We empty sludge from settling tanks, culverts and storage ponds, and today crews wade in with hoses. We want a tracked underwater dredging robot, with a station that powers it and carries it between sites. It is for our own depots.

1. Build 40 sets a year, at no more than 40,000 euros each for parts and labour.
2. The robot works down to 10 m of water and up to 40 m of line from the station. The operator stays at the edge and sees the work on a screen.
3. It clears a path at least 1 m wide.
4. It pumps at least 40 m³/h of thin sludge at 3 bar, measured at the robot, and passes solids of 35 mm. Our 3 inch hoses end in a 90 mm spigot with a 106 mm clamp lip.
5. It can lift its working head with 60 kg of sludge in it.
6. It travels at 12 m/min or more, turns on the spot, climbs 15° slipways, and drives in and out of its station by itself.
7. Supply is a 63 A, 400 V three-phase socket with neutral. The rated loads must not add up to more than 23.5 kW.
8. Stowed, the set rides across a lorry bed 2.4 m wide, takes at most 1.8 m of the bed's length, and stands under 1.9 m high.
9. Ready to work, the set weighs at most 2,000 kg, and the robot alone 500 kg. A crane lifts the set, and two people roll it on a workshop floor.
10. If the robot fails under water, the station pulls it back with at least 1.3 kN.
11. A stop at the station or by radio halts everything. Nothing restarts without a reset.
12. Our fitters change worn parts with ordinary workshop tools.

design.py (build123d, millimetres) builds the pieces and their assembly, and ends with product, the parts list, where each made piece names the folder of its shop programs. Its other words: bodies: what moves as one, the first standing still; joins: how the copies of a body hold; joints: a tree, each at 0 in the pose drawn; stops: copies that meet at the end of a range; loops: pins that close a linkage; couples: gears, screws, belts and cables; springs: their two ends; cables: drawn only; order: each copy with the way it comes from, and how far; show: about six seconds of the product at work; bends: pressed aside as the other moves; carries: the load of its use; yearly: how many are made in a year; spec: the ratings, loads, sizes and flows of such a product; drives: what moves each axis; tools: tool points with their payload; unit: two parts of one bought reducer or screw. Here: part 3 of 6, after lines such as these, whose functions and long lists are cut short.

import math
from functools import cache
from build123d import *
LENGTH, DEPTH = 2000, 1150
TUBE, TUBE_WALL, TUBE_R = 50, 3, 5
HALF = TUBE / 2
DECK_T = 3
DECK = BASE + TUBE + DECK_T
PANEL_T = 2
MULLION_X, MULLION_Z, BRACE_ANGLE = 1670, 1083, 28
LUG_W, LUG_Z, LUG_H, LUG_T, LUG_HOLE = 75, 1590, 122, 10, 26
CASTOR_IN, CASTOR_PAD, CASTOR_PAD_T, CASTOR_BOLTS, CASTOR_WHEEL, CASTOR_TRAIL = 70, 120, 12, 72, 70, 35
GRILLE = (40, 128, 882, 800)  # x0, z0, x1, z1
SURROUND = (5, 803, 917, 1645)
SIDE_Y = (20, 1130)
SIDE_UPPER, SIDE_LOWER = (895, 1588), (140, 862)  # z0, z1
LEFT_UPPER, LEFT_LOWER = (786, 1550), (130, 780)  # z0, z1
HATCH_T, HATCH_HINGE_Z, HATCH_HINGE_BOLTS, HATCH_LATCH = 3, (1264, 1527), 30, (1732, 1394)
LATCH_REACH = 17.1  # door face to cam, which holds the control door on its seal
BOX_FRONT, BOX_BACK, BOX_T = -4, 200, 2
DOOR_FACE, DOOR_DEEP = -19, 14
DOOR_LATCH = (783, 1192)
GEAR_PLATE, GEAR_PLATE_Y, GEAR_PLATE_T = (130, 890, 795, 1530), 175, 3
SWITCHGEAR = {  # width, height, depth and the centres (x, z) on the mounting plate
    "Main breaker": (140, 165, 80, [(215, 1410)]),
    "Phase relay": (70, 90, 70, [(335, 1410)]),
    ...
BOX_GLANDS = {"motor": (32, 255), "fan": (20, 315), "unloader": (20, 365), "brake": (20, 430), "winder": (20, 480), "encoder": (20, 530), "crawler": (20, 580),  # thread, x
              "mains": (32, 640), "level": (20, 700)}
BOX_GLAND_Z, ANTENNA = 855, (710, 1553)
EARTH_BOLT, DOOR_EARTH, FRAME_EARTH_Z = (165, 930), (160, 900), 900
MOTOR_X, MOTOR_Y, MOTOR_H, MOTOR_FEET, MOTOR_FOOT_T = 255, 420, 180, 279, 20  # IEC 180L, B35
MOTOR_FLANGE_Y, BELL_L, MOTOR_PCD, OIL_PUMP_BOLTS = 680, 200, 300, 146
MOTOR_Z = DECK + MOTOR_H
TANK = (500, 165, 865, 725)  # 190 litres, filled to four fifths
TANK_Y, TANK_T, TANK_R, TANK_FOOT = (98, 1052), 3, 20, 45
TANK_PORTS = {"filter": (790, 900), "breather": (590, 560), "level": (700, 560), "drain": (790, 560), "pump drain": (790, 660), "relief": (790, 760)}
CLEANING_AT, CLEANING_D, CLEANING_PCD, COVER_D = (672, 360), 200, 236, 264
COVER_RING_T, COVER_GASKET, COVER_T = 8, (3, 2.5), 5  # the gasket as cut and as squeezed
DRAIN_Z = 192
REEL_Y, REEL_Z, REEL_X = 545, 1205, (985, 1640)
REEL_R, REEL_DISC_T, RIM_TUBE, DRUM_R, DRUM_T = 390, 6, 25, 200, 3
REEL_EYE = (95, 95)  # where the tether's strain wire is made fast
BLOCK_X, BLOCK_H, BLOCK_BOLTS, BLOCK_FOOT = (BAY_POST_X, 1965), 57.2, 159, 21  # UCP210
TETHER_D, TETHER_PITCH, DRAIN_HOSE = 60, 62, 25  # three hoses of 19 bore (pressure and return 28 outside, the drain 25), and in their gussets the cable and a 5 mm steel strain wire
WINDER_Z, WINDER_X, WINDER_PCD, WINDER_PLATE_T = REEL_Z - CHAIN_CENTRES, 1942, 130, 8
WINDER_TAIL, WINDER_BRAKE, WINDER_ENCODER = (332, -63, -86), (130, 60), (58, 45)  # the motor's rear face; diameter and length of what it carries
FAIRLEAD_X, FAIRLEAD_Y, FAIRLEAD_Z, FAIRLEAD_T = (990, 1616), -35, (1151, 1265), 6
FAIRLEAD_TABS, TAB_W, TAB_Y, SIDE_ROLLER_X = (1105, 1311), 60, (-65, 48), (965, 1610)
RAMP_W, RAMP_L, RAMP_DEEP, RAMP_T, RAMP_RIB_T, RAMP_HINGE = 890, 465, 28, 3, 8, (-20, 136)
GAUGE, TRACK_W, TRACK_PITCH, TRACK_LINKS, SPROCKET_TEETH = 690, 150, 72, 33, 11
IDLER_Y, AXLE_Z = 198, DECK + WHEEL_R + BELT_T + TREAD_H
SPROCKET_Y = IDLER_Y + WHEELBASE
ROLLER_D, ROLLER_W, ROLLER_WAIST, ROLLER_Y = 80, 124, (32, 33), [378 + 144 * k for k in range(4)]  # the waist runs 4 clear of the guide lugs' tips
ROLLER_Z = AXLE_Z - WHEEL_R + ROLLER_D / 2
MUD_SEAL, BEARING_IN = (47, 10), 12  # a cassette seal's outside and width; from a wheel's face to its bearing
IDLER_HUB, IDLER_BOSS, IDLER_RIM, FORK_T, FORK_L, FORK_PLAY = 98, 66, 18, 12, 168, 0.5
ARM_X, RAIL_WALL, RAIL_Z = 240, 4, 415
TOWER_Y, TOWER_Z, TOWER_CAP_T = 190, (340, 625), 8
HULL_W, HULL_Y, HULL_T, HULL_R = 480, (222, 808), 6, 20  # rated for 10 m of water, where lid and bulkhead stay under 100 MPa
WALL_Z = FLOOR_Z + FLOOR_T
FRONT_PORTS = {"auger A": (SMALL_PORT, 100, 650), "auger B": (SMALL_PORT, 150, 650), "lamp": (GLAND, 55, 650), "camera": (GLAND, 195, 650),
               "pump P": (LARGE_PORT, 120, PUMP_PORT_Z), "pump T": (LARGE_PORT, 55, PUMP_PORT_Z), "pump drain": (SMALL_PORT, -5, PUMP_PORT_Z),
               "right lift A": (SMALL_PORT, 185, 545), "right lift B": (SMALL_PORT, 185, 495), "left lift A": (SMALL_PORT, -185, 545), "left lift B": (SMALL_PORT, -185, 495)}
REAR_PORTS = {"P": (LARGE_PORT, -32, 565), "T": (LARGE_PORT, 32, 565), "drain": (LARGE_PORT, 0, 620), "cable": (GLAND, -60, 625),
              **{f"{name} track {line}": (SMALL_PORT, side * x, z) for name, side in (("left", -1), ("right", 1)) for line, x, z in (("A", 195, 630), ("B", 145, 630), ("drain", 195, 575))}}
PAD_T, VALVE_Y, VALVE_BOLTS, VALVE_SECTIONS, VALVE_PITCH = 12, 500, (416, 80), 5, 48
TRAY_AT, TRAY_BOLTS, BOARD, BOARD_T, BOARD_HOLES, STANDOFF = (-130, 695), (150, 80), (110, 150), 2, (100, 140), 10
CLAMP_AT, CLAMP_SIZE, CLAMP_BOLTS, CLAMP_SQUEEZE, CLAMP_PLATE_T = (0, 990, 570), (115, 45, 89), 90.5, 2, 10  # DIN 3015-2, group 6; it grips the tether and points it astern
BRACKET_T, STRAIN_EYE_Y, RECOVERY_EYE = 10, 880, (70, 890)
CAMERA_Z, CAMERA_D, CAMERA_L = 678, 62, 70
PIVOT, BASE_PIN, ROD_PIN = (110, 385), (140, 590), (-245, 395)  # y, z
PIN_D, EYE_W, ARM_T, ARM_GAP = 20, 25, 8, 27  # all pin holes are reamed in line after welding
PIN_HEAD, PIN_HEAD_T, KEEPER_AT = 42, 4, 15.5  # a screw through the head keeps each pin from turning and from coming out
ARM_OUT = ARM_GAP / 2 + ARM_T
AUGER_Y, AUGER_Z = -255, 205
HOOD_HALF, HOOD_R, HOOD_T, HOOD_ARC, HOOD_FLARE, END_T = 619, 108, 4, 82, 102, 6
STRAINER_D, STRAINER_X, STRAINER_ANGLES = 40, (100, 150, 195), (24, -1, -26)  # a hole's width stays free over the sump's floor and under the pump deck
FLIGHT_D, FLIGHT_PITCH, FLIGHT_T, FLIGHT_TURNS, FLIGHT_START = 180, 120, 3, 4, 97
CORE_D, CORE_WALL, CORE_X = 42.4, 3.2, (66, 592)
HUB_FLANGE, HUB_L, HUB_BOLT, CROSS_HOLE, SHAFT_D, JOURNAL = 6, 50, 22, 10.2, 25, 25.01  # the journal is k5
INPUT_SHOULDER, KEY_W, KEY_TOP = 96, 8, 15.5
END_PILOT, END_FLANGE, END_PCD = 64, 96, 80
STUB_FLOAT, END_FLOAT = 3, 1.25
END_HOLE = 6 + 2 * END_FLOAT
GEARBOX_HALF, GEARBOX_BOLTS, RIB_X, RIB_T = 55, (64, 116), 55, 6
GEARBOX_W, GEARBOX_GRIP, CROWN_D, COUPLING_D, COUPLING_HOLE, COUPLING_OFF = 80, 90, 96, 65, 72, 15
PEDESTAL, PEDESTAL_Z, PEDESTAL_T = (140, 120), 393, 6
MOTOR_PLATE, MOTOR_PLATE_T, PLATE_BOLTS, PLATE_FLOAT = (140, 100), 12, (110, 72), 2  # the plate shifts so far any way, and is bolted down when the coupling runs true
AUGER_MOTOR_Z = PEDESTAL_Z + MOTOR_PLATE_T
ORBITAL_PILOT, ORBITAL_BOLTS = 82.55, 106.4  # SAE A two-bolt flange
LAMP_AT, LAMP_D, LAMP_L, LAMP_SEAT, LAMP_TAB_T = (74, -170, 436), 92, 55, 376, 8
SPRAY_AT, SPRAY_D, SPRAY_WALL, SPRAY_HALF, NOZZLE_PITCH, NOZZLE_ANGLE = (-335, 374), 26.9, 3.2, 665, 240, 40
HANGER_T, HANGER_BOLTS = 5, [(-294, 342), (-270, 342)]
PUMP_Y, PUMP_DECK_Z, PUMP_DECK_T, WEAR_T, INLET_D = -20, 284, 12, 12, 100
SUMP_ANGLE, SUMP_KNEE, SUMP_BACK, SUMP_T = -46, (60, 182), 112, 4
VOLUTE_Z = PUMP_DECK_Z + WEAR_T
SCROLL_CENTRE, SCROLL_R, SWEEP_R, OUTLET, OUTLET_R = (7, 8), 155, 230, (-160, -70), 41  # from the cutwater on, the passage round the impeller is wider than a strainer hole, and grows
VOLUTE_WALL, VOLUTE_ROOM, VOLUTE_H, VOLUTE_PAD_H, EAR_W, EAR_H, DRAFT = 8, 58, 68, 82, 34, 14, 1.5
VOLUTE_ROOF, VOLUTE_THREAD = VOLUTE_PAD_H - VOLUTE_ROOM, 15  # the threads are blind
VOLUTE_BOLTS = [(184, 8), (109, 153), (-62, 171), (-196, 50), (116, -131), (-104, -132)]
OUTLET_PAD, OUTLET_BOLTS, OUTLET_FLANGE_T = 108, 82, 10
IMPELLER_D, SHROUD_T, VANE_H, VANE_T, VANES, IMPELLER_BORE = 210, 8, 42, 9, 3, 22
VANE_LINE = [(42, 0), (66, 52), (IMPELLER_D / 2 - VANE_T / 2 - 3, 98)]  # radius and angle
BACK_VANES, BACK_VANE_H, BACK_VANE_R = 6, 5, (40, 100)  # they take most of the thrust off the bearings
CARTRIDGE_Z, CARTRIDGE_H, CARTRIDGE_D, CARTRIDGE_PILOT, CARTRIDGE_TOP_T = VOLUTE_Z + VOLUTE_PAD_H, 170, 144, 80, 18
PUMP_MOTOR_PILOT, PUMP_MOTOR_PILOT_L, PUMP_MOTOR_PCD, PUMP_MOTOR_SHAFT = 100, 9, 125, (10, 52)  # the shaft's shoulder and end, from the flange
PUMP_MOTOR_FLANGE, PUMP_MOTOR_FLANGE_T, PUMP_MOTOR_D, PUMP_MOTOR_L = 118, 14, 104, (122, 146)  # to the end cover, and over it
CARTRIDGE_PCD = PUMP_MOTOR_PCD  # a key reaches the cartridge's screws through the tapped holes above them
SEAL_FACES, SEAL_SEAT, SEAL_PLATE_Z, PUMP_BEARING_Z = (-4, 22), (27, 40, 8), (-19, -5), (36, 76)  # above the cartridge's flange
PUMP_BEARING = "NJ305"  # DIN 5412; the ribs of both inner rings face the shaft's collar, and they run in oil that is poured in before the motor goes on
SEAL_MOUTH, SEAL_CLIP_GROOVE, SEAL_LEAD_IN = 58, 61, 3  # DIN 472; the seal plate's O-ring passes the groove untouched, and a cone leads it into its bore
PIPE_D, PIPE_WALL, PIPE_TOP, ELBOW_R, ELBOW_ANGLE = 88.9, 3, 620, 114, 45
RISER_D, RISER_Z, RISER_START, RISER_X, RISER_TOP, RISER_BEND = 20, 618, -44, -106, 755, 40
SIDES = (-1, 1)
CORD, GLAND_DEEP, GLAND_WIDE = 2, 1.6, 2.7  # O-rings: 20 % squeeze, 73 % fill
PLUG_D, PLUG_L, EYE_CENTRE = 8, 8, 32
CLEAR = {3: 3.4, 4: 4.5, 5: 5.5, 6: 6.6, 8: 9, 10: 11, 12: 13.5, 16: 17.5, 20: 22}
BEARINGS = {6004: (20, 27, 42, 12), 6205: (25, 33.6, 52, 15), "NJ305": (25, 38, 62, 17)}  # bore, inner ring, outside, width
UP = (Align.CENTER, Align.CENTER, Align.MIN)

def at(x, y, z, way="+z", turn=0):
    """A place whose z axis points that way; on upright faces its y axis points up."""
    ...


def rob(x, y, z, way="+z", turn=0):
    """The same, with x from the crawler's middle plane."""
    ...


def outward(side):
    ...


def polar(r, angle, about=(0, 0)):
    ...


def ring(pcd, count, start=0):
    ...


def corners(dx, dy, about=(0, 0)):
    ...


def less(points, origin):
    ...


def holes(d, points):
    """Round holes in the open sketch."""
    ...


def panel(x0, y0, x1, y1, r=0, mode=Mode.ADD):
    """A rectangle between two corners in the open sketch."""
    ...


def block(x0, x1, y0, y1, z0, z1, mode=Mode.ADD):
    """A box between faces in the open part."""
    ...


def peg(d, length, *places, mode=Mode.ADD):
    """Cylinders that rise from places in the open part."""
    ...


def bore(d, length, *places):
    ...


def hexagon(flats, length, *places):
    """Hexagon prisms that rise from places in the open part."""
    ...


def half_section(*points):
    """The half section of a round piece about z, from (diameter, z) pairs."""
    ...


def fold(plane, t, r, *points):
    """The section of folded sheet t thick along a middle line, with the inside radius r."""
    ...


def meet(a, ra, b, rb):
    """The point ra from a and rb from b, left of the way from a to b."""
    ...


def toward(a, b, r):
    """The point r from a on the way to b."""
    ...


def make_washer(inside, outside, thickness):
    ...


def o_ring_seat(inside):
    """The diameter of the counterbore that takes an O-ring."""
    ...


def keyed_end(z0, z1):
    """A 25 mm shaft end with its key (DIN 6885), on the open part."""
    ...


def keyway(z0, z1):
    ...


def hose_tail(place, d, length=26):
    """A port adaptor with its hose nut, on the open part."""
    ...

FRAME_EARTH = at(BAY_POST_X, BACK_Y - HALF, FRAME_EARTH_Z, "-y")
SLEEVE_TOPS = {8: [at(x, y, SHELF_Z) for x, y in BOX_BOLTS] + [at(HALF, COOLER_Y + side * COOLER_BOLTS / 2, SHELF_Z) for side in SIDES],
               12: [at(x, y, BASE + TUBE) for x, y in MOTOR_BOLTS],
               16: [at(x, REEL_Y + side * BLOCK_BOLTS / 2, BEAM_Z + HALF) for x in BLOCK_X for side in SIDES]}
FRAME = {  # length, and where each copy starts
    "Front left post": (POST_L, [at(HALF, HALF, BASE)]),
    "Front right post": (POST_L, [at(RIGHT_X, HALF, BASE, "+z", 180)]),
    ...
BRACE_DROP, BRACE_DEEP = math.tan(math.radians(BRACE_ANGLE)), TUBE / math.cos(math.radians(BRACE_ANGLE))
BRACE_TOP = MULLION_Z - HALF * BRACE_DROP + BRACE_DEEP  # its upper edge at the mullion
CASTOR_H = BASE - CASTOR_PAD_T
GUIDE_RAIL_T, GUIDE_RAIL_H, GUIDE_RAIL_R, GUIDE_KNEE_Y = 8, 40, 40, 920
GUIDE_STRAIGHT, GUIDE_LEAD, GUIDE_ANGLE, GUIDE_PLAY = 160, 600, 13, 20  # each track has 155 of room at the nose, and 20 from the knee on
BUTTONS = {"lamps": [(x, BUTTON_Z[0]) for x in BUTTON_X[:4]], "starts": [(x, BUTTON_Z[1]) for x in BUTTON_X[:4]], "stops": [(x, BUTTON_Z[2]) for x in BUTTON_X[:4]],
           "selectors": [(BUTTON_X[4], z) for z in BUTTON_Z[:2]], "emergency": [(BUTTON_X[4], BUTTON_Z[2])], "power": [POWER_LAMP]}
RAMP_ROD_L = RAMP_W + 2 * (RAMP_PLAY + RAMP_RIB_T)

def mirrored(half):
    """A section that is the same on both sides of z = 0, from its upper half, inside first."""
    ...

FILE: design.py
def make_driver_board():
    with BuildPart() as board:
        with BuildSketch():
            RectangleRounded(*BOARD, 3)
            holes(3.2, corners(*BOARD_HOLES))
        extrude(amount=BOARD_T)
    return board.part


def make_tether_bracket():
    """Takes the pull of the tether's strain wire, and has the eye for the recovery wire."""
    reach = CLAMP_AT[1] - HULL_Y[1]
    with BuildPart() as bracket:
        with BuildSketch() as outline:
            Polygon((-140, 0), (140, 0), (68, reach + 25), (-68, reach + 25), align=None)
            fillet(outline.vertices().group_by(Axis.Y)[-1], 12)
            holes(CLEAR[12], [(side * CLAMP_BOLTS / 2, reach) for side in SIDES])
            holes(CLEAR[16], [(0, STRAIN_EYE_Y - HULL_Y[1])])
            holes(36, less([RECOVERY_EYE], (0, HULL_Y[1])))
        extrude(amount=BRACKET_T)
    return bracket.part


def make_clamp_half():
    """The tether lies along y; z = 0 is the face between the two halves."""
    width, length, height = CLAMP_SIZE
    with BuildPart() as half:
        Box(width, length, height / 2, align=UP)
        bore(TETHER_D - CLAMP_SQUEEZE, length, at(0, -length / 2, 0, "+y"))
        bore(CLEAR[12], height, *ring(CLAMP_BOLTS, 2))
    return half.part


def make_clamp_plate():
    with BuildPart() as plate:
        Box(*CLAMP_SIZE[:2], CLAMP_PLATE_T, align=UP)
        bore(CLEAR[12], CLAMP_PLATE_T, *ring(CLAMP_BOLTS, 2))
    return plate.part


POD_THREAD = 14


def pod_gland(d, length, stem, side):
    return at(side * (d / 2 + 6), length / 2 - 12, stem, outward(side))


def make_pod(d, length, stem, window, side):
    """A sealed lamp or camera that looks along -y, on a threaded stem whose shoulder is z = 0."""
    with BuildPart() as pod:
        peg(d - 12, length, at(0, length / 2, stem, "-y"))
        peg(d, 18, at(0, 18 - length / 2, stem, "-y"))
        chamfer(pod.edges().filter_by(GeomType.CIRCLE), 2)
        bore(window, 5, at(0, -length / 2, stem, "+y"))
        bore(4, 2, *[at(x, -length / 2, stem + z, "+y") for x, z in ring((d + window) / 2, 6)])
        peg(22, stem, Pos())
        peg(10, POD_THREAD, Pos(0, 0, -POD_THREAD))
        peg(14, 18, pod_gland(d, length, stem, side) * Pos(0, 0, -18))
    return pod.part


def make_pod_window(d, lenses):
    with BuildPart() as window:
        Cylinder(d / 2, 3, align=UP)
        peg(d / 5, 1.5, *[(x, y, 3) for x, y in ring(0.6 * d, lenses, 60)])
    return window.part


# ================================================================ Crawler: head
def hood_line(r):
    """Lower lip, lower tangent, back, upper tangent and upper lip of the hood at radius r, about the auger's axis."""
    y, z = polar(r, HOOD_ARC)
    lip = polar(HOOD_FLARE, HOOD_ARC + 90, (y, z))
    return (lip[0], -lip[1]), (y, -z), (r, 0), (y, z), lip


def hood_edge(r):
    """That line, in the open BuildLine."""
    low, start, back, end, high = hood_line(r)
    Line(low, start)
    ThreePointArc(start, back, end)
    Line(end, high)
    return low, high


def hood_shape(r):
    """All that lies inside the hood's line."""
    with BuildSketch() as shape:
        with BuildLine():
            Line(*hood_edge(r))
        make_face()
    return shape.sketch


def rolled_hole():
    """What a round hole in the flat sheet becomes when the hood is rolled."""
    spread = math.tan(STRAINER_D / (2 * HOOD_R + HOOD_T))
    with BuildPart() as hole:
        for r in (HOOD_R - 6, HOOD_R + 10):
            with BuildSketch(Plane.YZ.offset(r)):
                Ellipse(r * spread, STRAINER_D / 2)
        loft()
    return hole.part


def make_hood():
    """The auger's axis is z, x points to the back."""
    hole = rolled_hole()
    with BuildPart() as hood:
        with BuildSketch():
            with BuildLine():
                for a, b in zip(hood_edge(HOOD_R), hood_edge(HOOD_R + HOOD_T)):
                    Line(a, b)
            make_face()
        extrude(amount=HOOD_HALF, both=True)
        with Locations(*[Pos(0, 0, side * x) * Rot(0, 0, angle) for angle in STRAINER_ANGLES for x in STRAINER_X for side in SIDES]):
            add(hole, mode=Mode.SUBTRACT)
        with BuildSketch(Plane.XY.rotated((0, 0, HOOD_ARC))):  # the window for the jaw coupling
            back, front = COUPLING_OFF - COUPLING_HOLE / 2, COUPLING_OFF + COUPLING_HOLE / 2
            Polygon(*[polar(r, math.degrees(back / HOOD_R)) for r in (HOOD_R - 6, HOOD_R + 10)], (HOOD_R + 10, front), (HOOD_R - 6, front), align=None)
        extrude(amount=COUPLING_HOLE / 2, both=True, mode=Mode.SUBTRACT)
    return hood.part


def make_end_plate():
    with BuildPart() as plate:
        with BuildSketch() as outline:
            add(hood_shape(HOOD_R + HOOD_T + 2))
            fillet(outline.vertices().group_by(Axis.X)[0], 3)
            holes(END_PILOT + 2 * END_FLOAT, [(0, 0)])
            holes(6, ring(END_PCD, 6))
        extrude(amount=END_T)
    return plate.part


def make_hood_rib():
    with BuildPart() as rib:
        with BuildSketch() as outline:
            Polygon((GEARBOX_HALF - 5, -130), (130, -130), (130, 130), (-50, 130), (-50, 55), (GEARBOX_HALF - 5, 55), align=None)
            fillet(outline.vertices().sort_by_distance((GEARBOX_HALF, 55))[0], 15)
            add(hood_shape(HOOD_R), mode=Mode.INTERSECT)
        extrude(amount=RIB_T)
    return rib.part


def make_gearbox_seat():
    with BuildPart() as seat:
        with BuildSketch():
            Rectangle(2 * RIB_X, GEARBOX_BOLTS[1] + 26)
            holes(8, corners(*GEARBOX_BOLTS))
        extrude(amount=10)
    return seat.part


def make_gearbox():
    """2:1 spiral bevel box in oil; the output lies along x, the input along z. Its case-hardened teeth, 24 and 12 of module 4, see 300 MPa at the rated torque."""
    half, side_face, neck = GEARBOX_HALF, GEARBOX_W / 2, INPUT_SHOULDER - 4
    with BuildPart() as case:
        Box(GEARBOX_W, 2 * half, 2 * half)
        fillet(case.edges().filter_by(Axis.X), 30)
        with Locations(Pos(0, 0, half - 5)):
            Cone(35, 28, neck - half + 5, align=UP)
            with PolarLocations(30, 6):
                Box(14, 6, 32, align=UP)
        block(-side_face, side_face, -half - 4, 0, -5, 5)  # the flange where the case's halves meet
        for side in SIDES:
            peg(70, 7, at(side * side_face, 0, 0, outward(side)))
            peg(48, 16, at(side * side_face, 0, 0, outward(side)))
        bosses = [at(x, half, z, "-y") for x, z in corners(*GEARBOX_BOLTS)]
        bore(20, 2 * half, *[p * Pos(0, 0, GEARBOX_GRIP) for p in bosses])
        peg(16, GEARBOX_GRIP, *bosses)
        for side in SIDES:
            block(side * GEARBOX_BOLTS[0] / 2 - 7, side * GEARBOX_BOLTS[0] / 2 + 7, half - GEARBOX_GRIP, half, -GEARBOX_BOLTS[1] / 2, GEARBOX_BOLTS[1] / 2)
        bore(CLEAR[8], 2 * half, *bosses)
        bore(CROWN_D + 3, 70, at(-35, 0, 0, "+x"))
        bore(30.1, 120, at(-60, 0, 0, "+x"), Pos())
        bore(CROWN_D / 2 + 2, half, Pos())
    return case.part


def make_gearbox_output():
    """With its crown wheel; the cross holes stand a quarter turn apart, as the flights do."""
    shoulder = CORE_X[0] - HUB_FLANGE
    with BuildPart() as shaft:
        revolve(half_section((0, -shoulder - 42), (SHAFT_D, -shoulder - 42), (SHAFT_D, -shoulder), (30, -shoulder), (30, 17), (66, 17), (CROWN_D, 24.5), (CROWN_D, 34.9), (30, 34.9),
                             (30, shoulder), (SHAFT_D, shoulder), (SHAFT_D, shoulder + 42), (0, shoulder + 42)), Axis.Z)
        bore(CROSS_HOLE, 40, at(0, -20, shoulder + HUB_BOLT, "+y"), at(-20, 0, -shoulder - HUB_BOLT, "+x"))
    return shaft.part


def make_gearbox_input():
    """The pinion's back and a collar over the neck locate it."""
    with BuildPart() as shaft:
        revolve(half_section((0, 33), (33, 33), (CROWN_D / 2, CROWN_D / 2), (CROWN_D / 2, GEARBOX_HALF - 0.1), (30, GEARBOX_HALF - 0.1), (30, INPUT_SHOULDER - 3.9), (38, INPUT_SHOULDER - 3.9),
                             (38, INPUT_SHOULDER), (0, INPUT_SHOULDER)), Axis.Z)
        keyed_end(INPUT_SHOULDER, INPUT_SHOULDER + 32)
    return shaft.part


def coupling_section(length):
    """Its nose stands on the upper bearing's inner ring."""
    return [(SHAFT_D + 0.04, 0.5), (SHAFT_D + 1, 0), (33, 0), (42, 4.5), (42, length - 1), (40, length), (SHAFT_D + 1, length), (SHAFT_D + 0.04, length - 0.5)]


def make_coupling(length):
    with BuildPart() as sleeve:
        revolve(half_section(*coupling_section(length)), Axis.Z)
        keyway(0, length)
    return sleeve.part


AUGER_COUPLING, PUMP_COUPLING = AUGER_MOTOR_Z - 14 - AUGER_Z - INPUT_SHOULDER, 66.5


def make_jaw_coupling():
    """Two keyed hubs with a spider between their jaws, which takes up what is left of the shafts' offset and a degree of tilt."""
    with BuildPart() as coupling:
        Cylinder(COUPLING_D / 2, AUGER_COUPLING, align=UP)
        chamfer(coupling.edges().filter_by(GeomType.CIRCLE), 1.5)
        with Locations(*[Pos(0, 0, (AUGER_COUPLING + side * 17.5 - 2.5) / 2) for side in SIDES]):
            add(make_washer(COUPLING_D - 6, COUPLING_D + 2, 2.5), mode=Mode.SUBTRACT)
        Hole(SHAFT_D / 2 + 0.02)
        keyway(0, AUGER_COUPLING)
    return coupling.part


def hood_top(y):
    """The height of the hood's outside over the auger's axis, y behind it."""
    _, _, _, (ty, tz), _ = hood_line(HOOD_R + HOOD_T)
    return tz + (ty - y) / math.tan(math.radians(HOOD_ARC)) if y < ty else math.sqrt((HOOD_R + HOOD_T) ** 2 - y * y)


def make_pedestal():
    t, leg, top = PEDESTAL_T, (PEDESTAL[1] - PEDESTAL_T) / 2, PEDESTAL_Z - AUGER_Z
    with BuildPart() as stool:
        extrude(fold(Plane.YZ, t, t, (-leg, hood_top(-leg - t / 2)), (-leg, top - t / 2), (leg, top - t / 2), (leg, hood_top(leg - t / 2))), PEDESTAL[0] / 2, both=True)
        bore(COUPLING_HOLE, t, Pos(0, 0, top - t))
        bore(CLEAR[8], t, *[(x, y, top - t) for x, y in corners(*PLATE_BOLTS)])
    return stool.part


def make_motor_plate():
    with BuildPart() as plate:
        with BuildSketch():
            RectangleRounded(*MOTOR_PLATE, 6)
            holes(ORBITAL_PILOT + 0.35, [(0, 0)])
            holes(12, ring(ORBITAL_BOLTS, 2))
            holes(8 + 2 * PLATE_FLOAT + 0.5, corners(*PLATE_BOLTS))
        extrude(amount=MOTOR_PLATE_T)
    return plate.part

def make_pedestal_side():
    inside, top = PEDESTAL[1] / 2 - PEDESTAL_T, PEDESTAL_Z - AUGER_Z - PEDESTAL_T
    with BuildPart() as side:
        with BuildSketch() as outline:
            panel(-inside, 60, inside, top)
            chamfer(outline.vertices().group_by(Axis.Y)[-1], 8)
            add(hood_shape(HOOD_R + HOOD_T), mode=Mode.SUBTRACT)
        extrude(amount=4)
    return side.part


def make_lamp_tab():
    reach = LAMP_AT[1] - AUGER_Y - PEDESTAL[1] / 2
    with BuildPart() as tab:
        with BuildSketch():
            Circle(16)
            panel(-50, -reach, PEDESTAL[0] / 2 - LAMP_AT[0] - 6, 2 - reach)
            make_hull()
            holes(10, [(0, 0)])
        extrude(amount=LAMP_TAB_T)
    return tab.part


def make_orbital_motor():
    with BuildPart() as case:
        with BuildSketch():
            Circle(47)
            with Locations((-ORBITAL_BOLTS / 2, 0), (ORBITAL_BOLTS / 2, 0)):
                Circle(13)
            make_hull()
            holes(CLEAR[12], [(side * ORBITAL_BOLTS / 2, 0) for side in SIDES])
        extrude(amount=14)
        revolve(half_section((0, -6), (ORBITAL_PILOT, -6), (ORBITAL_PILOT, 0), (78, 0), (78, 72), (82, 74), (82, 100), (79, 101), (79, 103), (82, 104), (82, 126), (76, 132), (0, 132)), Axis.Z)
        block(-26, 26, 0, 46, 22, 68)
        for x in (-14, 14):
            hose_tail(at(x, 46, 45, "+y"), 17, 14)
        hexagon(13, 6, *[Pos(x, y, 132) for x, y in ring(52, 5, 18)])
        bore(30.1, 60, Pos(0, 0, -6))
    return case.part


def make_orbital_shaft():
    with BuildPart() as shaft:
        peg(30, 67.8, Pos(0, 0, -13.9))
        keyed_end(-56, -13.9)
    return shaft.part


CORE_L = CORE_X[1] - CORE_X[0]


def make_auger_core():
    with BuildPart() as core:
        Cylinder(CORE_D / 2, CORE_L, align=UP)
        Hole(CORE_D / 2 - CORE_WALL)
        bore(CROSS_HOLE, 60, *[at(0, -30, z, "+y") for z in (HUB_BOLT - HUB_FLANGE, CORE_L - HUB_BOLT + HUB_FLANGE)])
    return core.part


HUB_PILOT = CORE_D - 2 * CORE_WALL - 0.2
AUGER_HUB = [(SHAFT_D + 0.05, 0.5), (SHAFT_D + 1, 0), (CORE_D - 1.4, 0), (CORE_D, 0.7), (CORE_D, HUB_FLANGE), (HUB_PILOT, HUB_FLANGE), (HUB_PILOT, HUB_L - 1), (HUB_PILOT - 2, HUB_L), (SHAFT_D + 0.05, HUB_L)]


def make_auger_hub():
    with BuildPart() as hub:
        revolve(half_section(*AUGER_HUB), Axis.Z)
        bore(CROSS_HOLE, 60, at(0, -30, HUB_BOLT, "+y"))
    return hub.part


def helicoid(inner, outer, left, turn, more):
    """The middle surface of a flight, which starts along +x; it runs on by a part of a turn at both ends."""
    face = Face.make_surface_from_curves(*(Edge.make_helix(FLIGHT_PITCH, (turn + 2 * more) * FLIGHT_PITCH, r, lefthand=left) for r in (inner, outer)))
    return face.rotate(Axis.Z, 360 * (more if left else -more)).translate((0, 0, -more * FLIGHT_PITCH))


FLIGHT_TURN = 0.5


def make_flight(left):
    """Half a turn, pressed from a flat ring segment."""
    with BuildPart() as flight:
        thicken(helicoid(CORE_D / 2 + 0.1, FLIGHT_D / 2, left, FLIGHT_TURN, 0.03), FLIGHT_T / 2, both=True)
        split(bisect_by=Plane((0, -0.1 if left else 0.1, 0), z_dir=(0, -1 if left else 1, 0)))
    return flight.part


END_X = HOOD_HALF + END_T  # the end plate's outer face: z = 0 of stub, housing and cap
STUB_FOOT = CORE_X[1] + HUB_FLANGE - END_X
STUB = [(0, STUB_FOOT - 42), (SHAFT_D - 2, STUB_FOOT - 42), (SHAFT_D, STUB_FOOT - 41), (SHAFT_D, STUB_FOOT + STUB_FLOAT), (30, STUB_FOOT + STUB_FLOAT), (30, -8.5), (28.5, -7), (JOURNAL, -7),
        (JOURNAL, 8), (23.9, 8), (23.9, 9.3), (JOURNAL, 9.3), (JOURNAL, 11.5), (SHAFT_D - 1, 12), (0, 12)]
BEARING_SEAT = BEARINGS[6205][2] - 0.01  # M7
END_HOUSING = [(MUD_SEAL[0], -20.5), (MUD_SEAL[0] + 1, -21), (END_PILOT - 2, -21), (END_PILOT, -20), (END_PILOT, 0), (END_FLANGE, 0), (END_FLANGE, 10), (o_ring_seat(52), 10), (o_ring_seat(52), 10 - GLAND_DEEP),
               (52.6, 10 - GLAND_DEEP), (BEARING_SEAT, 8.1), (BEARING_SEAT, -7), (43, -7), (43, -10.5), (MUD_SEAL[0], -10.5)]
END_CAP_TOP = 21
END_CAP = [(44, 8), (51.9, 8), (51.9, 10), (END_FLANGE, 10), (END_FLANGE, 15), (END_FLANGE - 2, 16), (64, 16), (56, END_CAP_TOP), (0, END_CAP_TOP), (0, 14), (44, 14)]


def make_auger_stub():
    with BuildPart() as stub:
        revolve(half_section(*STUB), Axis.Z)
        with BuildSketch(Plane.XZ):
            with Locations((0, STUB_FOOT - HUB_BOLT)):
                SlotCenterToCenter(2 * STUB_FLOAT, CROSS_HOLE, rotation=90)
        extrude(amount=SHAFT_D, both=True, mode=Mode.SUBTRACT)
    return stub.part


def make_end_housing():
    with BuildPart() as housing:
        revolve(half_section(*END_HOUSING), Axis.Z)
        bore(END_HOLE, 10, *ring(END_PCD, 6))
    return housing.part


def make_end_cap():
    """The housing is filled with oil through its plug, so that the water has no air to press on."""
    with BuildPart() as cap:
        revolve(half_section(*END_CAP), Axis.Z)
        bore(END_HOLE, 20, *ring(END_PCD, 6))
        Hole(PLUG_D / 2)
    return cap.part


AUGER = (AUGER_Y, AUGER_Z)
SUMP_START = polar(HOOD_R + HOOD_T, SUMP_ANGLE, AUGER)


def make_arm(inner):
    """About the auger's axis. The inner plate runs down to close the side of the sump."""
    pivot, pin = less([PIVOT, ROD_PIN], AUGER)
    below = [(SUMP_START[0] - 12, SUMP_START[1] - 9), (SUMP_KNEE[0] + 6, SUMP_KNEE[1] - 7), (SUMP_BACK + 14, PUMP_DECK_Z)] if inner else [(-160, 180), (0, 300)]
    with BuildPart() as arm:
        with BuildSketch():
            Polygon((0, 0), *less(below, AUGER), polar(38, -25, pivot), polar(38, 100, pivot), *less([(-205, 368)], AUGER), polar(24, 35, pin), polar(24, 135, pin),
                    *less([(-310, 352), (-310, 300)], AUGER), align=None)
            with Locations(pivot):
                Circle(38)
            with Locations(pin):
                Circle(24)
            add(hood_shape(HOOD_R + HOOD_T), mode=Mode.SUBTRACT)
            holes(PIN_D, [pivot, pin])
            holes(5, less([pivot if inner else pin], (0, KEEPER_AT)))
            if not inner:
                holes(6, less(HANGER_BOLTS, AUGER))
        extrude(amount=ARM_T)
    return arm.part


SUMP_HALF = ARM_X - ARM_OUT


def make_sump_floor():
    with BuildPart() as floor:
        line = less([(SUMP_START[0] + 2.6, SUMP_START[1]), SUMP_KNEE, (SUMP_BACK, PUMP_DECK_Z - PUMP_DECK_T - 1)], AUGER)
        extrude(fold(Plane.YZ, SUMP_T, 6, *line), SUMP_HALF, both=True)
    return floor.part


def make_pump_deck():
    front = AUGER_Y + math.sqrt((HOOD_R + HOOD_T) ** 2 - (PUMP_DECK_Z - PUMP_DECK_T - AUGER_Z) ** 2)
    with BuildPart() as deck:
        with BuildSketch():
            panel(-SUMP_HALF, front - PUMP_Y, SUMP_HALF, SUMP_BACK + 14 - PUMP_Y)
            with Locations(max(VOLUTE_BOLTS, key=lambda bolt: bolt[1])):
                Rectangle(140, 40)
            make_hull()
            holes(INLET_D + 6, [(0, 0)])
            holes(10, VOLUTE_BOLTS)
        extrude(amount=PUMP_DECK_T)
    return deck.part


def make_spray_bar():
    """Loosens hard sludge; its water comes by a hose from the shore, which is left out"""
    with BuildPart() as bar:
        Cylinder(SPRAY_D / 2, 2 * SPRAY_HALF)
        Hole(SPRAY_D / 2 - SPRAY_WALL)
        bore(8, SPRAY_D, *[at(0, 0, (k - 2.5) * NOZZLE_PITCH, "+x") for k in range(6)])
    return bar.part


NOZZLE = [(4, -2.5), (7.9, -2.5), (7.9, 0), (13, 0), (13, 32), (9, 40), (2.5, 40), (2.5, 32.8), (4, 32.5)]
SPRAY_BORE = SPRAY_D - 2 * SPRAY_WALL - 0.2
SPRAY_PLUG = [(0, -5), (SPRAY_BORE, -5), (SPRAY_BORE, 0), (SPRAY_D, 0), (SPRAY_D, 4), (SPRAY_D - 8, 10), (0, 10)]
SPRAY_INLET = [(16, -5), (SPRAY_BORE, -5), (SPRAY_BORE, 0), (30, 0), (30, 16), (28, 18), (26, 18), (26, 44), (23, 48), (16, 48)]


def make_turned(section):
    with BuildPart() as piece:
        revolve(half_section(*section), Axis.Z)
    return piece.part


def make_spray_hanger():
    bolts = less(HANGER_BOLTS, SPRAY_AT)
    with BuildPart() as hanger:
        with BuildSketch():
            Circle(SPRAY_D / 2 + 6)
            with Locations(*bolts):
                Circle(10)
            make_hull()
            holes(SPRAY_D + 0.4, [(0, 0)])
            holes(CLEAR[6], bolts)
        extrude(amount=HANGER_T)
    return hanger.part


# ================================================================ Crawler: slurry pump
def scroll(grow, tongue):
    """The volute's plan: a circle set off from the shaft, a sweep out to the outlet, and the cutwater between them."""
    wide = meet(SCROLL_CENTRE, SWEEP_R - SCROLL_R, OUTLET, SWEEP_R - OUTLET_R)
    tip = meet(SCROLL_CENTRE, SCROLL_R + grow + tongue, OUTLET, OUTLET_R + grow + tongue)
    points = [toward(wide, SCROLL_CENTRE, SWEEP_R + grow), toward(wide, OUTLET, SWEEP_R + grow), toward(tip, OUTLET, tongue), toward(tip, SCROLL_CENTRE, tongue)]
    with BuildSketch() as plan:
        with BuildLine():
            arc = RadiusArc(points[0], points[1], -(SWEEP_R + grow))
            for end in (points[2], points[3], points[0]):
                arc = TangentArc(arc @ 1, end, tangent=arc % 1)
        make_face()
    return plan.sketch


def volute_room():
    with BuildPart() as room:
        extrude(scroll(0, 9), VOLUTE_ROOM, taper=DRAFT)
        fillet(room.edges().group_by(Axis.Z)[-1], 7)
    return room.part


def volute_casting(stock=0):
    with BuildPart() as casting:
        extrude(scroll(VOLUTE_WALL, 20), VOLUTE_H, taper=DRAFT)
        fillet(casting.edges().group_by(Axis.Z)[-1], 14)
        with BuildSketch():
            with Locations(OUTLET):
                RectangleRounded(OUTLET_PAD, OUTLET_PAD, 12)
        extrude(amount=VOLUTE_PAD_H + stock, taper=DRAFT)
        with Locations(Pos(0, 0, VOLUTE_ROOM)):
            Cone(76, 75, VOLUTE_ROOF + stock, align=UP)
        for x, y in VOLUTE_BOLTS:
            with BuildSketch():
                with Locations((0.92 * x, 0.92 * y)):
                    SlotCenterToCenter(0.16 * math.hypot(x, y), EAR_W, rotation=math.degrees(math.atan2(y, x)))
            extrude(amount=EAR_H, taper=DRAFT)
        add(volute_room(), mode=Mode.SUBTRACT)
        if stock:
            extrude(casting.faces().sort_by(Axis.Z)[0], stock)
    return casting.part


VOLUTE_MOUTHS = [((0, 0), CARTRIDGE_PILOT, o_ring_seat(CARTRIDGE_PILOT)), (OUTLET, 2 * OUTLET_R - 6, CARTRIDGE_PILOT + 2 * CORD)]  # centre, bore and O-ring seat


def make_volute():
    with BuildPart() as volute:
        add(volute_casting())
        bore(CLEAR[10], EAR_H, *VOLUTE_BOLTS)
        for centre, d, seat in VOLUTE_MOUTHS:
            bore(d, VOLUTE_PAD_H - 30, Pos(*centre, 30))
            bore(seat, GLAND_DEEP, at(*centre, VOLUTE_PAD_H, "-z"))
        bore(8, VOLUTE_THREAD, *[at(x, y, VOLUTE_PAD_H, "-z") for x, y in ring(CARTRIDGE_PCD, 4, 45) + corners(OUTLET_BOLTS, OUTLET_BOLTS, OUTLET)])
    return volute.part


def make_wear_plate():
    """The volute is bedded on it with flange sealant."""
    with BuildPart() as plate:
        with BuildSketch():
            add(scroll(VOLUTE_WALL, 20))
            with Locations(OUTLET):
                RectangleRounded(OUTLET_PAD, OUTLET_PAD, 12)
            for x, y in VOLUTE_BOLTS:
                with Locations((0.92 * x, 0.92 * y)):
                    SlotCenterToCenter(0.16 * math.hypot(x, y), EAR_W, rotation=math.degrees(math.atan2(y, x)))
            holes(INLET_D, [(0, 0)])
            holes(CLEAR[10], VOLUTE_BOLTS)
        extrude(amount=WEAR_T)
    return plate.part


IMPELLER_WASHER, LOCK_WASHER = (10.5, 34, 6), (10.7, 16.6, 2)
HUB_FRONT, HUB_BACK = 15, -23  # from the shroud's vane side


def impeller_casting(stock=0):
    """Semi-open, with three backward vanes that pass 40 mm solids; they stand on z = 0."""
    with BuildPart() as casting:
        revolve(half_section((0, HUB_BACK - stock), (44, HUB_BACK - stock), (45, -SHROUD_T - 3), (51, -SHROUD_T), (IMPELLER_D + 1.8 * stock, -SHROUD_T), (IMPELLER_D + 2 * stock, 0),
                             (50, 0), (44, 3), (42, HUB_FRONT + stock), (0, HUB_FRONT + stock)), Axis.Z)
        with BuildSketch():
            with PolarLocations(0, VANES):
                SlotArc(Edge.make_three_point_arc(*[polar(*spot) for spot in VANE_LINE]), VANE_T)
        extrude(amount=VANE_H + stock, taper=DRAFT)
        fillet(casting.edges(Select.LAST).group_by(Axis.Z)[0], 2.5)
        with BuildSketch(Plane(at(0, 0, -SHROUD_T, "-z"))):
            with PolarLocations(sum(BACK_VANE_R) / 2, BACK_VANES, 180 / BACK_VANES):
                SlotOverall(BACK_VANE_R[1] - BACK_VANE_R[0], VANE_T)
        extrude(amount=BACK_VANE_H, taper=2 * DRAFT)
        fillet(casting.edges(Select.LAST).group_by(Axis.Z)[-1], 2.5)
    return casting.part


def make_impeller():
    with BuildPart() as impeller:
        add(impeller_casting())
        Hole(IMPELLER_BORE / 2 + 0.01)
        block(0, IMPELLER_BORE / 2 + 2.8, -3, 3, HUB_BACK, HUB_FRONT, Mode.SUBTRACT)
    return impeller.part


SHROUD_Z = VOLUTE_Z + 1 + VANE_H - CARTRIDGE_Z  # shaft and cartridge have z = 0 on the volute's top
SHAFT_END, SHAFT_SHOULDER, SHAFT_TOP = SHROUD_Z - HUB_FRONT + 1, SHROUD_Z - HUB_BACK, CARTRIDGE_H - PUMP_MOTOR_SHAFT[1] - 1
LOWER_BEARING_TOP, UPPER_BEARING_TOP = (z + BEARINGS[PUMP_BEARING][3] for z in PUMP_BEARING_Z)
PUMP_SEAT, PUMP_CLIP_GROOVE = BEARINGS[PUMP_BEARING][2] - 0.01, 65  # M7; DIN 472
PUMP_SHAFT = [(0, SHAFT_END), (IMPELLER_BORE - 1, SHAFT_END), (IMPELLER_BORE, SHAFT_END + 0.5), (IMPELLER_BORE, SHAFT_SHOULDER), (SHAFT_D - 1, SHAFT_SHOULDER), (JOURNAL, SHAFT_SHOULDER + 1),
              (JOURNAL, LOWER_BEARING_TOP), (32, LOWER_BEARING_TOP), (32, PUMP_BEARING_Z[1]), (JOURNAL, PUMP_BEARING_Z[1]), (JOURNAL, SHAFT_TOP - 0.5), (SHAFT_D - 1, SHAFT_TOP), (0, SHAFT_TOP)]
SHAFT_KEYS = [(6, 6, 25, IMPELLER_BORE / 2 - 3.5, (SHAFT_END + SHAFT_SHOULDER) / 2), (KEY_W, 7, 20, SHAFT_D / 2 - 4, SHAFT_TOP - 12)]  # width, height, length, seat, middle
SEAT_BORE, LOWER_SEAT_FOOT, UPPER_SEAT_TOP = SEAL_SEAT[1], SEAL_FACES[0] - SEAL_SEAT[2], SEAL_FACES[1] + SEAL_SEAT[2]
CARTRIDGE_WAIST, PILOT_FLOOR = (78, 28, CARTRIDGE_H - CARTRIDGE_TOP_T), CARTRIDGE_H - PUMP_MOTOR_PILOT_L - 0.5  # diameter, from, to
CARTRIDGE = [(SEAL_MOUTH, -VOLUTE_ROOF), (CARTRIDGE_PILOT - 2, -VOLUTE_ROOF), (CARTRIDGE_PILOT - 0.05, 1 - VOLUTE_ROOF), (CARTRIDGE_PILOT - 0.05, 0), (CARTRIDGE_D, 0), (CARTRIDGE_D, 12), (94, 12),
             (94, CARTRIDGE_WAIST[1]), CARTRIDGE_WAIST[:2], CARTRIDGE_WAIST[::2], (CARTRIDGE_D, CARTRIDGE_WAIST[2]), (CARTRIDGE_D, CARTRIDGE_H),
             (o_ring_seat(PUMP_MOTOR_PILOT), CARTRIDGE_H), (o_ring_seat(PUMP_MOTOR_PILOT), CARTRIDGE_H - GLAND_DEEP), (PUMP_MOTOR_PILOT + 0.6, CARTRIDGE_H - GLAND_DEEP),
             (PUMP_MOTOR_PILOT, CARTRIDGE_H - GLAND_DEEP - 0.3), (PUMP_MOTOR_PILOT, PILOT_FLOOR), (64, PILOT_FLOOR), (64, UPPER_BEARING_TOP + 10),
             (PUMP_SEAT, UPPER_BEARING_TOP + 6), (PUMP_SEAT, UPPER_BEARING_TOP + 2.15), (PUMP_CLIP_GROOVE, UPPER_BEARING_TOP + 2.15), (PUMP_CLIP_GROOVE, UPPER_BEARING_TOP), (PUMP_SEAT, UPPER_BEARING_TOP),
             (PUMP_SEAT, PUMP_BEARING_Z[0]), (54, PUMP_BEARING_Z[0]), (54, PUMP_BEARING_Z[0] - 2), (32, PUMP_BEARING_Z[0] - 2), (32, UPPER_SEAT_TOP), (SEAT_BORE, UPPER_SEAT_TOP), (SEAT_BORE, SEAL_FACES[1] + 1),
             (50, SEAL_FACES[1] + 1), (50, SEAL_PLATE_Z[1]), (56, SEAL_PLATE_Z[1]), (56, SEAL_PLATE_Z[0] + SEAL_LEAD_IN), (SEAL_MOUTH, SEAL_PLATE_Z[0]),
             (SEAL_CLIP_GROOVE, SEAL_PLATE_Z[0]), (SEAL_CLIP_GROOVE, SEAL_PLATE_Z[0] - 2.15), (SEAL_MOUTH, SEAL_PLATE_Z[0] - 2.15)]
SEAL_PLATE_D, SEAL_GROOVE_D, SEAL_RING_Z = 55.9, 56 - 2 * GLAND_DEEP, SEAL_PLATE_Z[1] - 5
SEAL_GROOVE_Z = [SEAL_RING_Z + side * GLAND_WIDE / 2 for side in SIDES]
SEAL_PLATE = [(48, SEAL_PLATE_Z[0]), (SEAL_PLATE_D, SEAL_PLATE_Z[0]), (SEAL_PLATE_D, SEAL_GROOVE_Z[0]), *[(SEAL_GROOVE_D, z) for z in SEAL_GROOVE_Z], (SEAL_PLATE_D, SEAL_GROOVE_Z[1]),
              (SEAL_PLATE_D, SEAL_PLATE_Z[1] - 2), (SEAL_PLATE_D - 1.4, SEAL_PLATE_Z[1]),
              (SEAT_BORE + 1, SEAL_PLATE_Z[1]), (SEAT_BORE, SEAL_PLATE_Z[1] - 1), (SEAT_BORE, LOWER_SEAT_FOOT), (32, LOWER_SEAT_FOOT), (32, SHAFT_SHOULDER + 1), (48, SHAFT_SHOULDER + 1)]
OIL_FILLER = at(0, -47, SEAL_FACES[1] - 3, "-y")


def make_pump_shaft():
    with BuildPart() as shaft:
        revolve(half_section(*PUMP_SHAFT), Axis.Z)
        bore(10, 22, Pos(0, 0, SHAFT_END))
        for width, _, length, seat, middle in SHAFT_KEYS:
            with BuildSketch(Plane.YZ.offset(seat)):
                with Locations((0, middle)):
                    SlotOverall(length, width, rotation=90)
            extrude(amount=10, mode=Mode.SUBTRACT)
    return shaft.part


def make_cartridge():
    """Holds two bearings and the oil chamber in which both pairs of seal faces run, and carries the motor."""
    with BuildPart() as cartridge:
        revolve(half_section(*CARTRIDGE), Axis.Z)
        bore(CLEAR[8], 12, *ring(CARTRIDGE_PCD, 4, 45))
        bore(10, CARTRIDGE_TOP_T, *[(x, y, CARTRIDGE_WAIST[2]) for x, y in ring(PUMP_MOTOR_PCD, 4, 45)])
        bore(PLUG_D - 1, 25, OIL_FILLER * Pos(0, 0, -25))
        bore(PLUG_D, PLUG_L + 2, OIL_FILLER * Pos(0, 0, -PLUG_L - 2))
    return cartridge.part


def make_seal_head():
    """Of the double mechanical seal: one spring presses two carbide rings, each on a bellows, against the two seats."""
    low, high = SEAL_FACES
    reach = (high - low) / 2 - 0.05
    half = [(SHAFT_D, reach - 4), (SHAFT_D + 2, reach - 4), (SHAFT_D + 2, reach), (35, reach), (35, reach - 2), (42, reach - 2), (42, reach - 7), (38, reach - 7)]
    with BuildPart() as head:
        revolve(half_section(*[(d, z + (low + high) / 2) for d, z in mirrored(half)]), Axis.Z)
    return head.part


PUMP_MOTOR_PORTS = {"P": at(78, -18, 100, "+x"), "T": at(78, 18, 100, "+x"), "drain": at(74, 0, 36, "+x")}


def make_pump_motor():
    """Swash-plate motor: nine pistons of 16 on a circle of 58, at 17 degrees."""
    pilot, (cover, top) = PUMP_MOTOR_PILOT - 0.05, PUMP_MOTOR_L
    riser = at(RISER_START, 0, RISER_Z - CARTRIDGE_Z - CARTRIDGE_H, "-x")
    with BuildPart() as case:
        revolve(half_section((0, -PUMP_MOTOR_PILOT_L), (pilot - 2, -PUMP_MOTOR_PILOT_L), (pilot, 1 - PUMP_MOTOR_PILOT_L), (pilot, 0), (PUMP_MOTOR_D, 0), (PUMP_MOTOR_D, cover), (62, top), (0, top)), Axis.Z)
        with BuildSketch():
            RectangleRounded(PUMP_MOTOR_FLANGE, PUMP_MOTOR_FLANGE, 26)
            holes(CLEAR[10], ring(PUMP_MOTOR_PCD, 4, 45))
        extrude(amount=PUMP_MOTOR_FLANGE_T)
        block(0, 55, -34, 34, 76, cover + 2)
        for name, port in PUMP_MOTOR_PORTS.items():
            hose_tail(port * Pos(0, 0, -24), 16 if name == "drain" else 24, 24)
        peg(30, 14, riser)
        bore(RISER_D, 14, riser)
        bore(30.1, 90, Pos(0, 0, -PUMP_MOTOR_PILOT_L))
    return case.part


def make_pump_motor_shaft():
    with BuildPart() as shaft:
        peg(30, 90.9, Pos(0, 0, -PUMP_MOTOR_SHAFT[0]))
        keyed_end(-PUMP_MOTOR_SHAFT[1], -PUMP_MOTOR_SHAFT[0])
    return shaft.part


def make_drain_riser():
    """The motor's case is filled and bled through it, from above the sludge."""
    with BuildPart() as riser:
        with BuildLine(Plane.XZ) as path:
            FilletPolyline((RISER_START, 0), (RISER_X, 0), (RISER_X, RISER_TOP - RISER_Z), radius=RISER_BEND)
        with BuildSketch(Plane.YZ.offset(RISER_START)):
            Circle(RISER_D / 2)
            Circle(RISER_D / 2 - 2, mode=Mode.SUBTRACT)
        sweep(path=path.line)
    return riser.part


def make_quick_coupling():
    with BuildPart() as coupling:
        revolve(half_section((0, -14), (26, -14), (26, 14), (30, 16), (30, 40), (24, 44), (0, 44)), Axis.Z)
        hexagon(30, 8, Pos(0, 0, 2))
        Hole(6)
        bore(RISER_D, 14, Pos(0, 0, -14))
    return coupling.part


def make_outlet_flange():
    with BuildPart() as flange:
        with BuildSketch():
            RectangleRounded(OUTLET_PAD - 2, OUTLET_PAD - 2, 12)
            holes(PIPE_D - 2 * PIPE_WALL - 4, [(0, 0)])
            holes(CLEAR[8], corners(OUTLET_BOLTS, OUTLET_BOLTS))
        extrude(amount=OUTLET_FLANGE_T)
    return flange.part


def make_outlet_elbow():
    with BuildPart() as elbow:
        with BuildSketch():
            Circle(PIPE_D / 2)
            Circle(PIPE_D / 2 - PIPE_WALL, mode=Mode.SUBTRACT)
        revolve(axis=Axis((0, -ELBOW_R, 0), (1, 0, 0)), revolution_arc=ELBOW_ANGLE)
    return elbow.part


# The 3 inch coupler: the hose's spigot slides into the socket on an O-ring, and a quick clamp draws their two lips together
COUPLER_BORE, COUPLER_LIP, COUPLER_FACE, SPIGOT_L = 90, 106, 166, 16
COUPLER_RING_Z = COUPLER_FACE + SPIGOT_L / 2 + 1
HOSE_SOCKET = [(PIPE_D - 2 * PIPE_WALL, 0), (PIPE_D, 0), (99, 8), (99, 40), (COUPLER_LIP, 42), (COUPLER_LIP, 50), (COUPLER_LIP - 2, 52), (COUPLER_BORE + 2, 52), (COUPLER_BORE, 49), (COUPLER_BORE, 16),
               (PIPE_D - 2 * PIPE_WALL, 16)]

# ================================================================ The discharge hose, as it is carried in the bay
HOSE_FOOT = (1800, 2, DECK)
HOSE_PATH = [(0, 0, 0), (0, 0, 190), (25, 50, 380), (62, 110, 500)]
HOSE_END = (-0.5, -0.1, 0.86)


def make_discharge_hose():
    """Only its first half metre; in use it runs 50 m to the shore, and a quick clamp holds its coupling in the outlet's socket"""
    with BuildPart() as hose:
        with BuildLine() as path:
            Spline(*HOSE_PATH, tangents=[(0, 0, 1), HOSE_END])
        with BuildSketch():
            Circle(42)
            Circle(37, mode=Mode.SUBTRACT)
        sweep(path=path.line)
    return hose.part


def make_hose_coupling():
    face, spigot, groove = COUPLER_FACE, COUPLER_BORE - 0.2, COUPLER_BORE - 2 * GLAND_DEEP
    low, high = (COUPLER_RING_Z + side * GLAND_WIDE / 2 for side in SIDES)
    with BuildPart() as coupling:
        revolve(half_section((74, 0), (96, 0), (96, 105), (84, 108), (84, face - 16), (99, face - 12), (COUPLER_LIP, face - 10), (COUPLER_LIP, face - 2), (COUPLER_LIP - 2, face), (spigot, face),
                             (spigot, low), (groove, low), (groove, high), (spigot, high), (spigot, face + SPIGOT_L - 2), (spigot - 2, face + SPIGOT_L), (74, face + SPIGOT_L)), Axis.Z)
        with PolarLocations(48, 10):
            Box(4, 7, 95, align=UP, mode=Mode.SUBTRACT)
    return coupling.part


def make_sack():
    """A woven sack, tied round the hose."""
    rows = [(215, 6, -4, 56, 54), (275, 8, 4, 72, 54), (340, 12, 26, 78, 66), (410, 36, 64, 80, 72), (470, 58, 98, 62, 60)]  # height, centre, half sizes
    with BuildPart() as sack:
        for k, (z, x, y, a, b) in enumerate(rows):
            with BuildSketch(Plane.XY.offset(z)):
                with BuildLine():
                    Spline(*[(x + u * a * (1 + 0.09 * (-1) ** n), y + v * b * (1 + 0.09 * (-1) ** n)) for n, (u, v) in enumerate(ring(2, 14, 9 * k))], periodic=True)
                make_face()
        loft()
        with BuildLine() as path:
            Spline(*HOSE_PATH, tangents=[(0, 0, 1), HOSE_END])
        with BuildSketch():
            Circle(42.1)
        sweep(path=path.line, mode=Mode.SUBTRACT)
    return sack.part


# ================================================================ Where every copy sits
def reel(x, way="+x"):
    return at(x, REEL_Y, REEL_Z, way)


def track(side, out, y, z, way="+z"):
    """A place on a track unit, so far outward of its middle."""
    return rob(side * (GAUGE / 2 + out), y, z, way)


def both_ends(places, reach):
    return [p * at(0, 0, side * reach, "+z" if side > 0 else "-z") for p in places for side in SIDES]


def gear_places(name):
    return [at(x, GEAR_PLATE_Y, z, "-y") for x, z in SWITCHGEAR[name][3]]


def on_door(group):
    return [at(x, DOOR_FACE, z, "-y") for x, z in BUTTONS[group]]


def box_glands(size):
    return [at(x, BOX_BACK, BOX_GLAND_Z, "+y") for thread, x in BOX_GLANDS.values() if thread == size]


def hull_ports(size):
    return [rob(x, y, z, way) for ports, y, way in ((FRONT_PORTS, HULL_Y[0], "-y"), (REAR_PORTS, HULL_Y[1], "+y")) for d, x, z in ports.values() if d == size]


def flights(auger):
    return [auger * at(0, 0, FLIGHT_START + k * FLIGHT_TURN * FLIGHT_PITCH, "+z", 180 + 360 * FLIGHT_TURN * k) for k in range(round(FLIGHT_TURNS / FLIGHT_TURN))]


CASTORS = corners(LENGTH - 2 * CASTOR_IN, DEPTH - 2 * CASTOR_IN, (LENGTH / 2, DEPTH / 2))
GUIDE_RAIL_X = (GAUGE - TRACK_W - GUIDE_RAIL_T) / 2 - GUIDE_PLAY
LATCHES = [at(DOOR_LATCH[0], DOOR_FACE, DOOR_LATCH[1], "-y"), at(HATCH_LATCH[0], 0, HATCH_LATCH[1], "-y", 180)]
MOTOR = at(MOTOR_X, MOTOR_FLANGE_Y, MOTOR_Z, "+y")
TANK_BOSSES = [at(x, y, TANK[3]) for x, y in TANK_PORTS.values()] + [at((TANK[0] + TANK[2]) / 2, y + side * TANK_T, DRAIN_Z, way) for y, side, way in zip(TANK_Y, SIDES, ("-y", "+y"))]
COVER = at(*CLEANING_AT, TANK[3] + COVER_RING_T + COVER_GASKET[1])
EARTHS, EARTH_STUD = [at(EARTH_BOLT[0], GEAR_PLATE_Y, EARTH_BOLT[1], "-y"), FRAME_EARTH], at(DOOR_EARTH[0], DOOR_FACE + BOX_T, DOOR_EARTH[1], "+y", 90)
AERIAL = at(ANTENNA[0], BOX_BACK, ANTENNA[1], "+y")
DISC_X = (REEL_X[0] - REEL_DISC_T, REEL_X[1])
BLOCKS = [reel(BLOCK_X[0]), reel(BLOCK_X[1], "-x")]
BLOCK_SEATS = [(x, REEL_Y + side * BLOCK_BOLTS / 2) for x in BLOCK_X for side in SIDES]
WINDER = at(WINDER_X, REEL_Y, WINDER_Z, "+x")
BRAKE = WINDER * at(*WINDER_TAIL, "+x", 180)
ENCODER = BRAKE * Pos(0, 0, WINDER_BRAKE[1])
TETHER_DROP, DROP_TIES = (Vector(1140, -140, 915), Vector(1005, 30, 480)), (10, 95, 200, 240, 460)  # where the tether hangs straight in front of the reel, and its ties from the top
DROP_WAY = (TETHER_DROP[1] - TETHER_DROP[0]).normalized()
TAB_Z = (FAIRLEAD_TABS[0] - FAIRLEAD_T, FAIRLEAD_TABS[1])
GUIDES = ([(at(FAIRLEAD_X[0], FAIRLEAD_Y, z, "+x"), FAIRLEAD_X[1] - FAIRLEAD_X[0]) for z in FAIRLEAD_Z]
          + [(at(x, HALF, FAIRLEAD_TABS[0]), FAIRLEAD_TABS[1] - FAIRLEAD_TABS[0]) for x in SIDE_ROLLER_X])
SPINDLE_ENDS = [p * end for p, span in GUIDES for end in (at(0, 0, -FAIRLEAD_T, "-z"), Pos(0, 0, span + FAIRLEAD_T))]
RAMP_ROD_ENDS = [rob(side * RAMP_ROD_L / 2, *RAMP_HINGE, outward(side)) for side in SIDES]
DRIVES = [track(side, 0, SPROCKET_Y, AXLE_Z, outward(side)) for side in SIDES]
IDLERS = [track(side, 0, IDLER_Y, AXLE_Z, "+x") for side in SIDES]
ROLLERS = [track(side, 0, y, ROLLER_Z, "+x") for side in SIDES for y in ROLLER_Y]
WHEEL_FACES = both_ends(IDLERS, IDLER_HUB / 2) + both_ends(ROLLERS, ROLLER_W / 2)
WHEEL_BEARINGS = [p * Pos(0, 0, -BEARING_IN - BEARINGS[6004][3]) for p in WHEEL_FACES]
PINS = ([rob(side * (ARM_X - ARM_OUT), *PIVOT, outward(-side)) for side in SIDES]  # these two draw out inward, clear of the tracks
        + [rob(side * (ARM_X + ARM_OUT), *point, outward(side)) for point in (ROD_PIN, BASE_PIN) for side in SIDES])

VALVES, TRAY = rob(0, VALVE_Y, WALL_Z + PAD_T), rob(*TRAY_AT, WALL_Z + PAD_T)
CLAMP_SEAT = CLAMP_AT[2] - CLAMP_SIZE[2] / 2
STRAIN_EYES = [rob(0, STRAIN_EYE_Y, CLAMP_SEAT), reel(DISC_X[1]) * at(*REEL_EYE, 0, "-z")]
CAMERA, CAMERA_STEM = rob(ARM_X, TOWER_Y - TUBE + 13, TOWER_Z[1] + TOWER_CAP_T), CAMERA_Z - TOWER_Z[1] - TOWER_CAP_T
LAMP, LAMP_STEM = rob(*LAMP_AT[:2], LAMP_SEAT), LAMP_AT[2] - LAMP_SEAT
AUGERS = [rob(0, *AUGER, "-x", 90), rob(0, *AUGER, "+x")]
AUGER_ENDS = [rob(side * END_X, *AUGER, outward(side)) for side in SIDES]
CROSS_BOLT_Z = (CORE_X[0] - HUB_FLANGE + HUB_BOLT, CORE_X[1] + HUB_FLANGE - HUB_BOLT)
SPRAY = rob(0, *SPRAY_AT, "+x", 180 + NOZZLE_ANGLE)
PUMP = rob(0, PUMP_Y, CARTRIDGE_Z)
ELBOW = rob(OUTLET[0], PUMP_Y + OUTLET[1], PIPE_TOP)
COUPLER = Pos(HOSE_FOOT) * Plane(HOSE_PATH[-1], z_dir=HOSE_END).location

PLACES = {
    # Station frame
    **{name: places for name, (_, places) in FRAME.items()},
    "M8 sleeve": [top * Pos(0, 0, -TUBE) for top in SLEEVE_TOPS[8]],
    "M12 sleeve": [top * Pos(0, 0, -TUBE) for top in SLEEVE_TOPS[12]],
    "M16 sleeve": [top * Pos(0, 0, -TUBE) for top in SLEEVE_TOPS[16]],
    "Mullion": [at(MULLION_X, HALF, MULLION_Z)],
    "Brace": [Pos(MULLION_X + HALF, HALF, BRACE_TOP - BRACE_DEEP / 2) * Rot(0, 90 + BRACE_ANGLE, 0)],
    "Gusset": [at(MULLION_X + HALF, TUBE_R + 3, BRACE_TOP, "-y")],
    "Hatch keeper": [at(MULLION_X + HALF, LATCH_REACH - 0.5, HATCH_LATCH[1], "-y")],
    "Lifting lug": [at(0, 0, LUG_Z, "-y"), at(LENGTH, -LUG_T, LUG_Z, "+y"), at(0, DEPTH + LUG_T, LUG_Z, "-y"), at(LENGTH, DEPTH, LUG_Z, "+y")],
    "Lug cheek": [at(-LUG_T, 0, LUG_Z, "+x"), at(LENGTH, 0, LUG_Z, "+x"), at(0, DEPTH, LUG_Z, "-x"), at(LENGTH + LUG_T, DEPTH, LUG_Z, "-x")],
    "Castor pad": [at(x, y, CASTOR_H) for x, y in CASTORS],
    "Castor fork": [at(x, y, CASTOR_H) for x, y in CASTORS],
    "Castor wheel": [at(x, y + CASTOR_TRAIL, CASTOR_WHEEL / 2, "+x") for x, y in CASTORS],
    "Castor bolt": [at(x, y, CASTOR_H - 5, "-z") for centre in CASTORS for x, y in corners(CASTOR_BOLTS, CASTOR_BOLTS, centre)],
    "Deck": [at(0, 0, DECK - DECK_T)],
    "Guide rail": [rob(side * GUIDE_RAIL_X, GUIDE_KNEE_Y, DECK + GUIDE_RAIL_H / 2) * Rot(0, 90 + 90 * side, 0) for side in SIDES],
    # Station skin
    "Surround": [at(SURROUND[0], 0, SURROUND[1], "-y")],
    "Grille": [at(GRILLE[0], 0, GRILLE[1], "-y")],
    "Upper side panel": [at(LENGTH, SIDE_Y[0], SIDE_UPPER[0], "+x")],
    "Lower side panel": [at(LENGTH, SIDE_Y[0], SIDE_LOWER[0], "+x")],
    "Upper left panel": [at(-PANEL_T, SIDE_Y[0], LEFT_UPPER[0], "+x")],
    "Lower left panel": [at(-PANEL_T, SIDE_Y[0], LEFT_LOWER[0], "+x")],
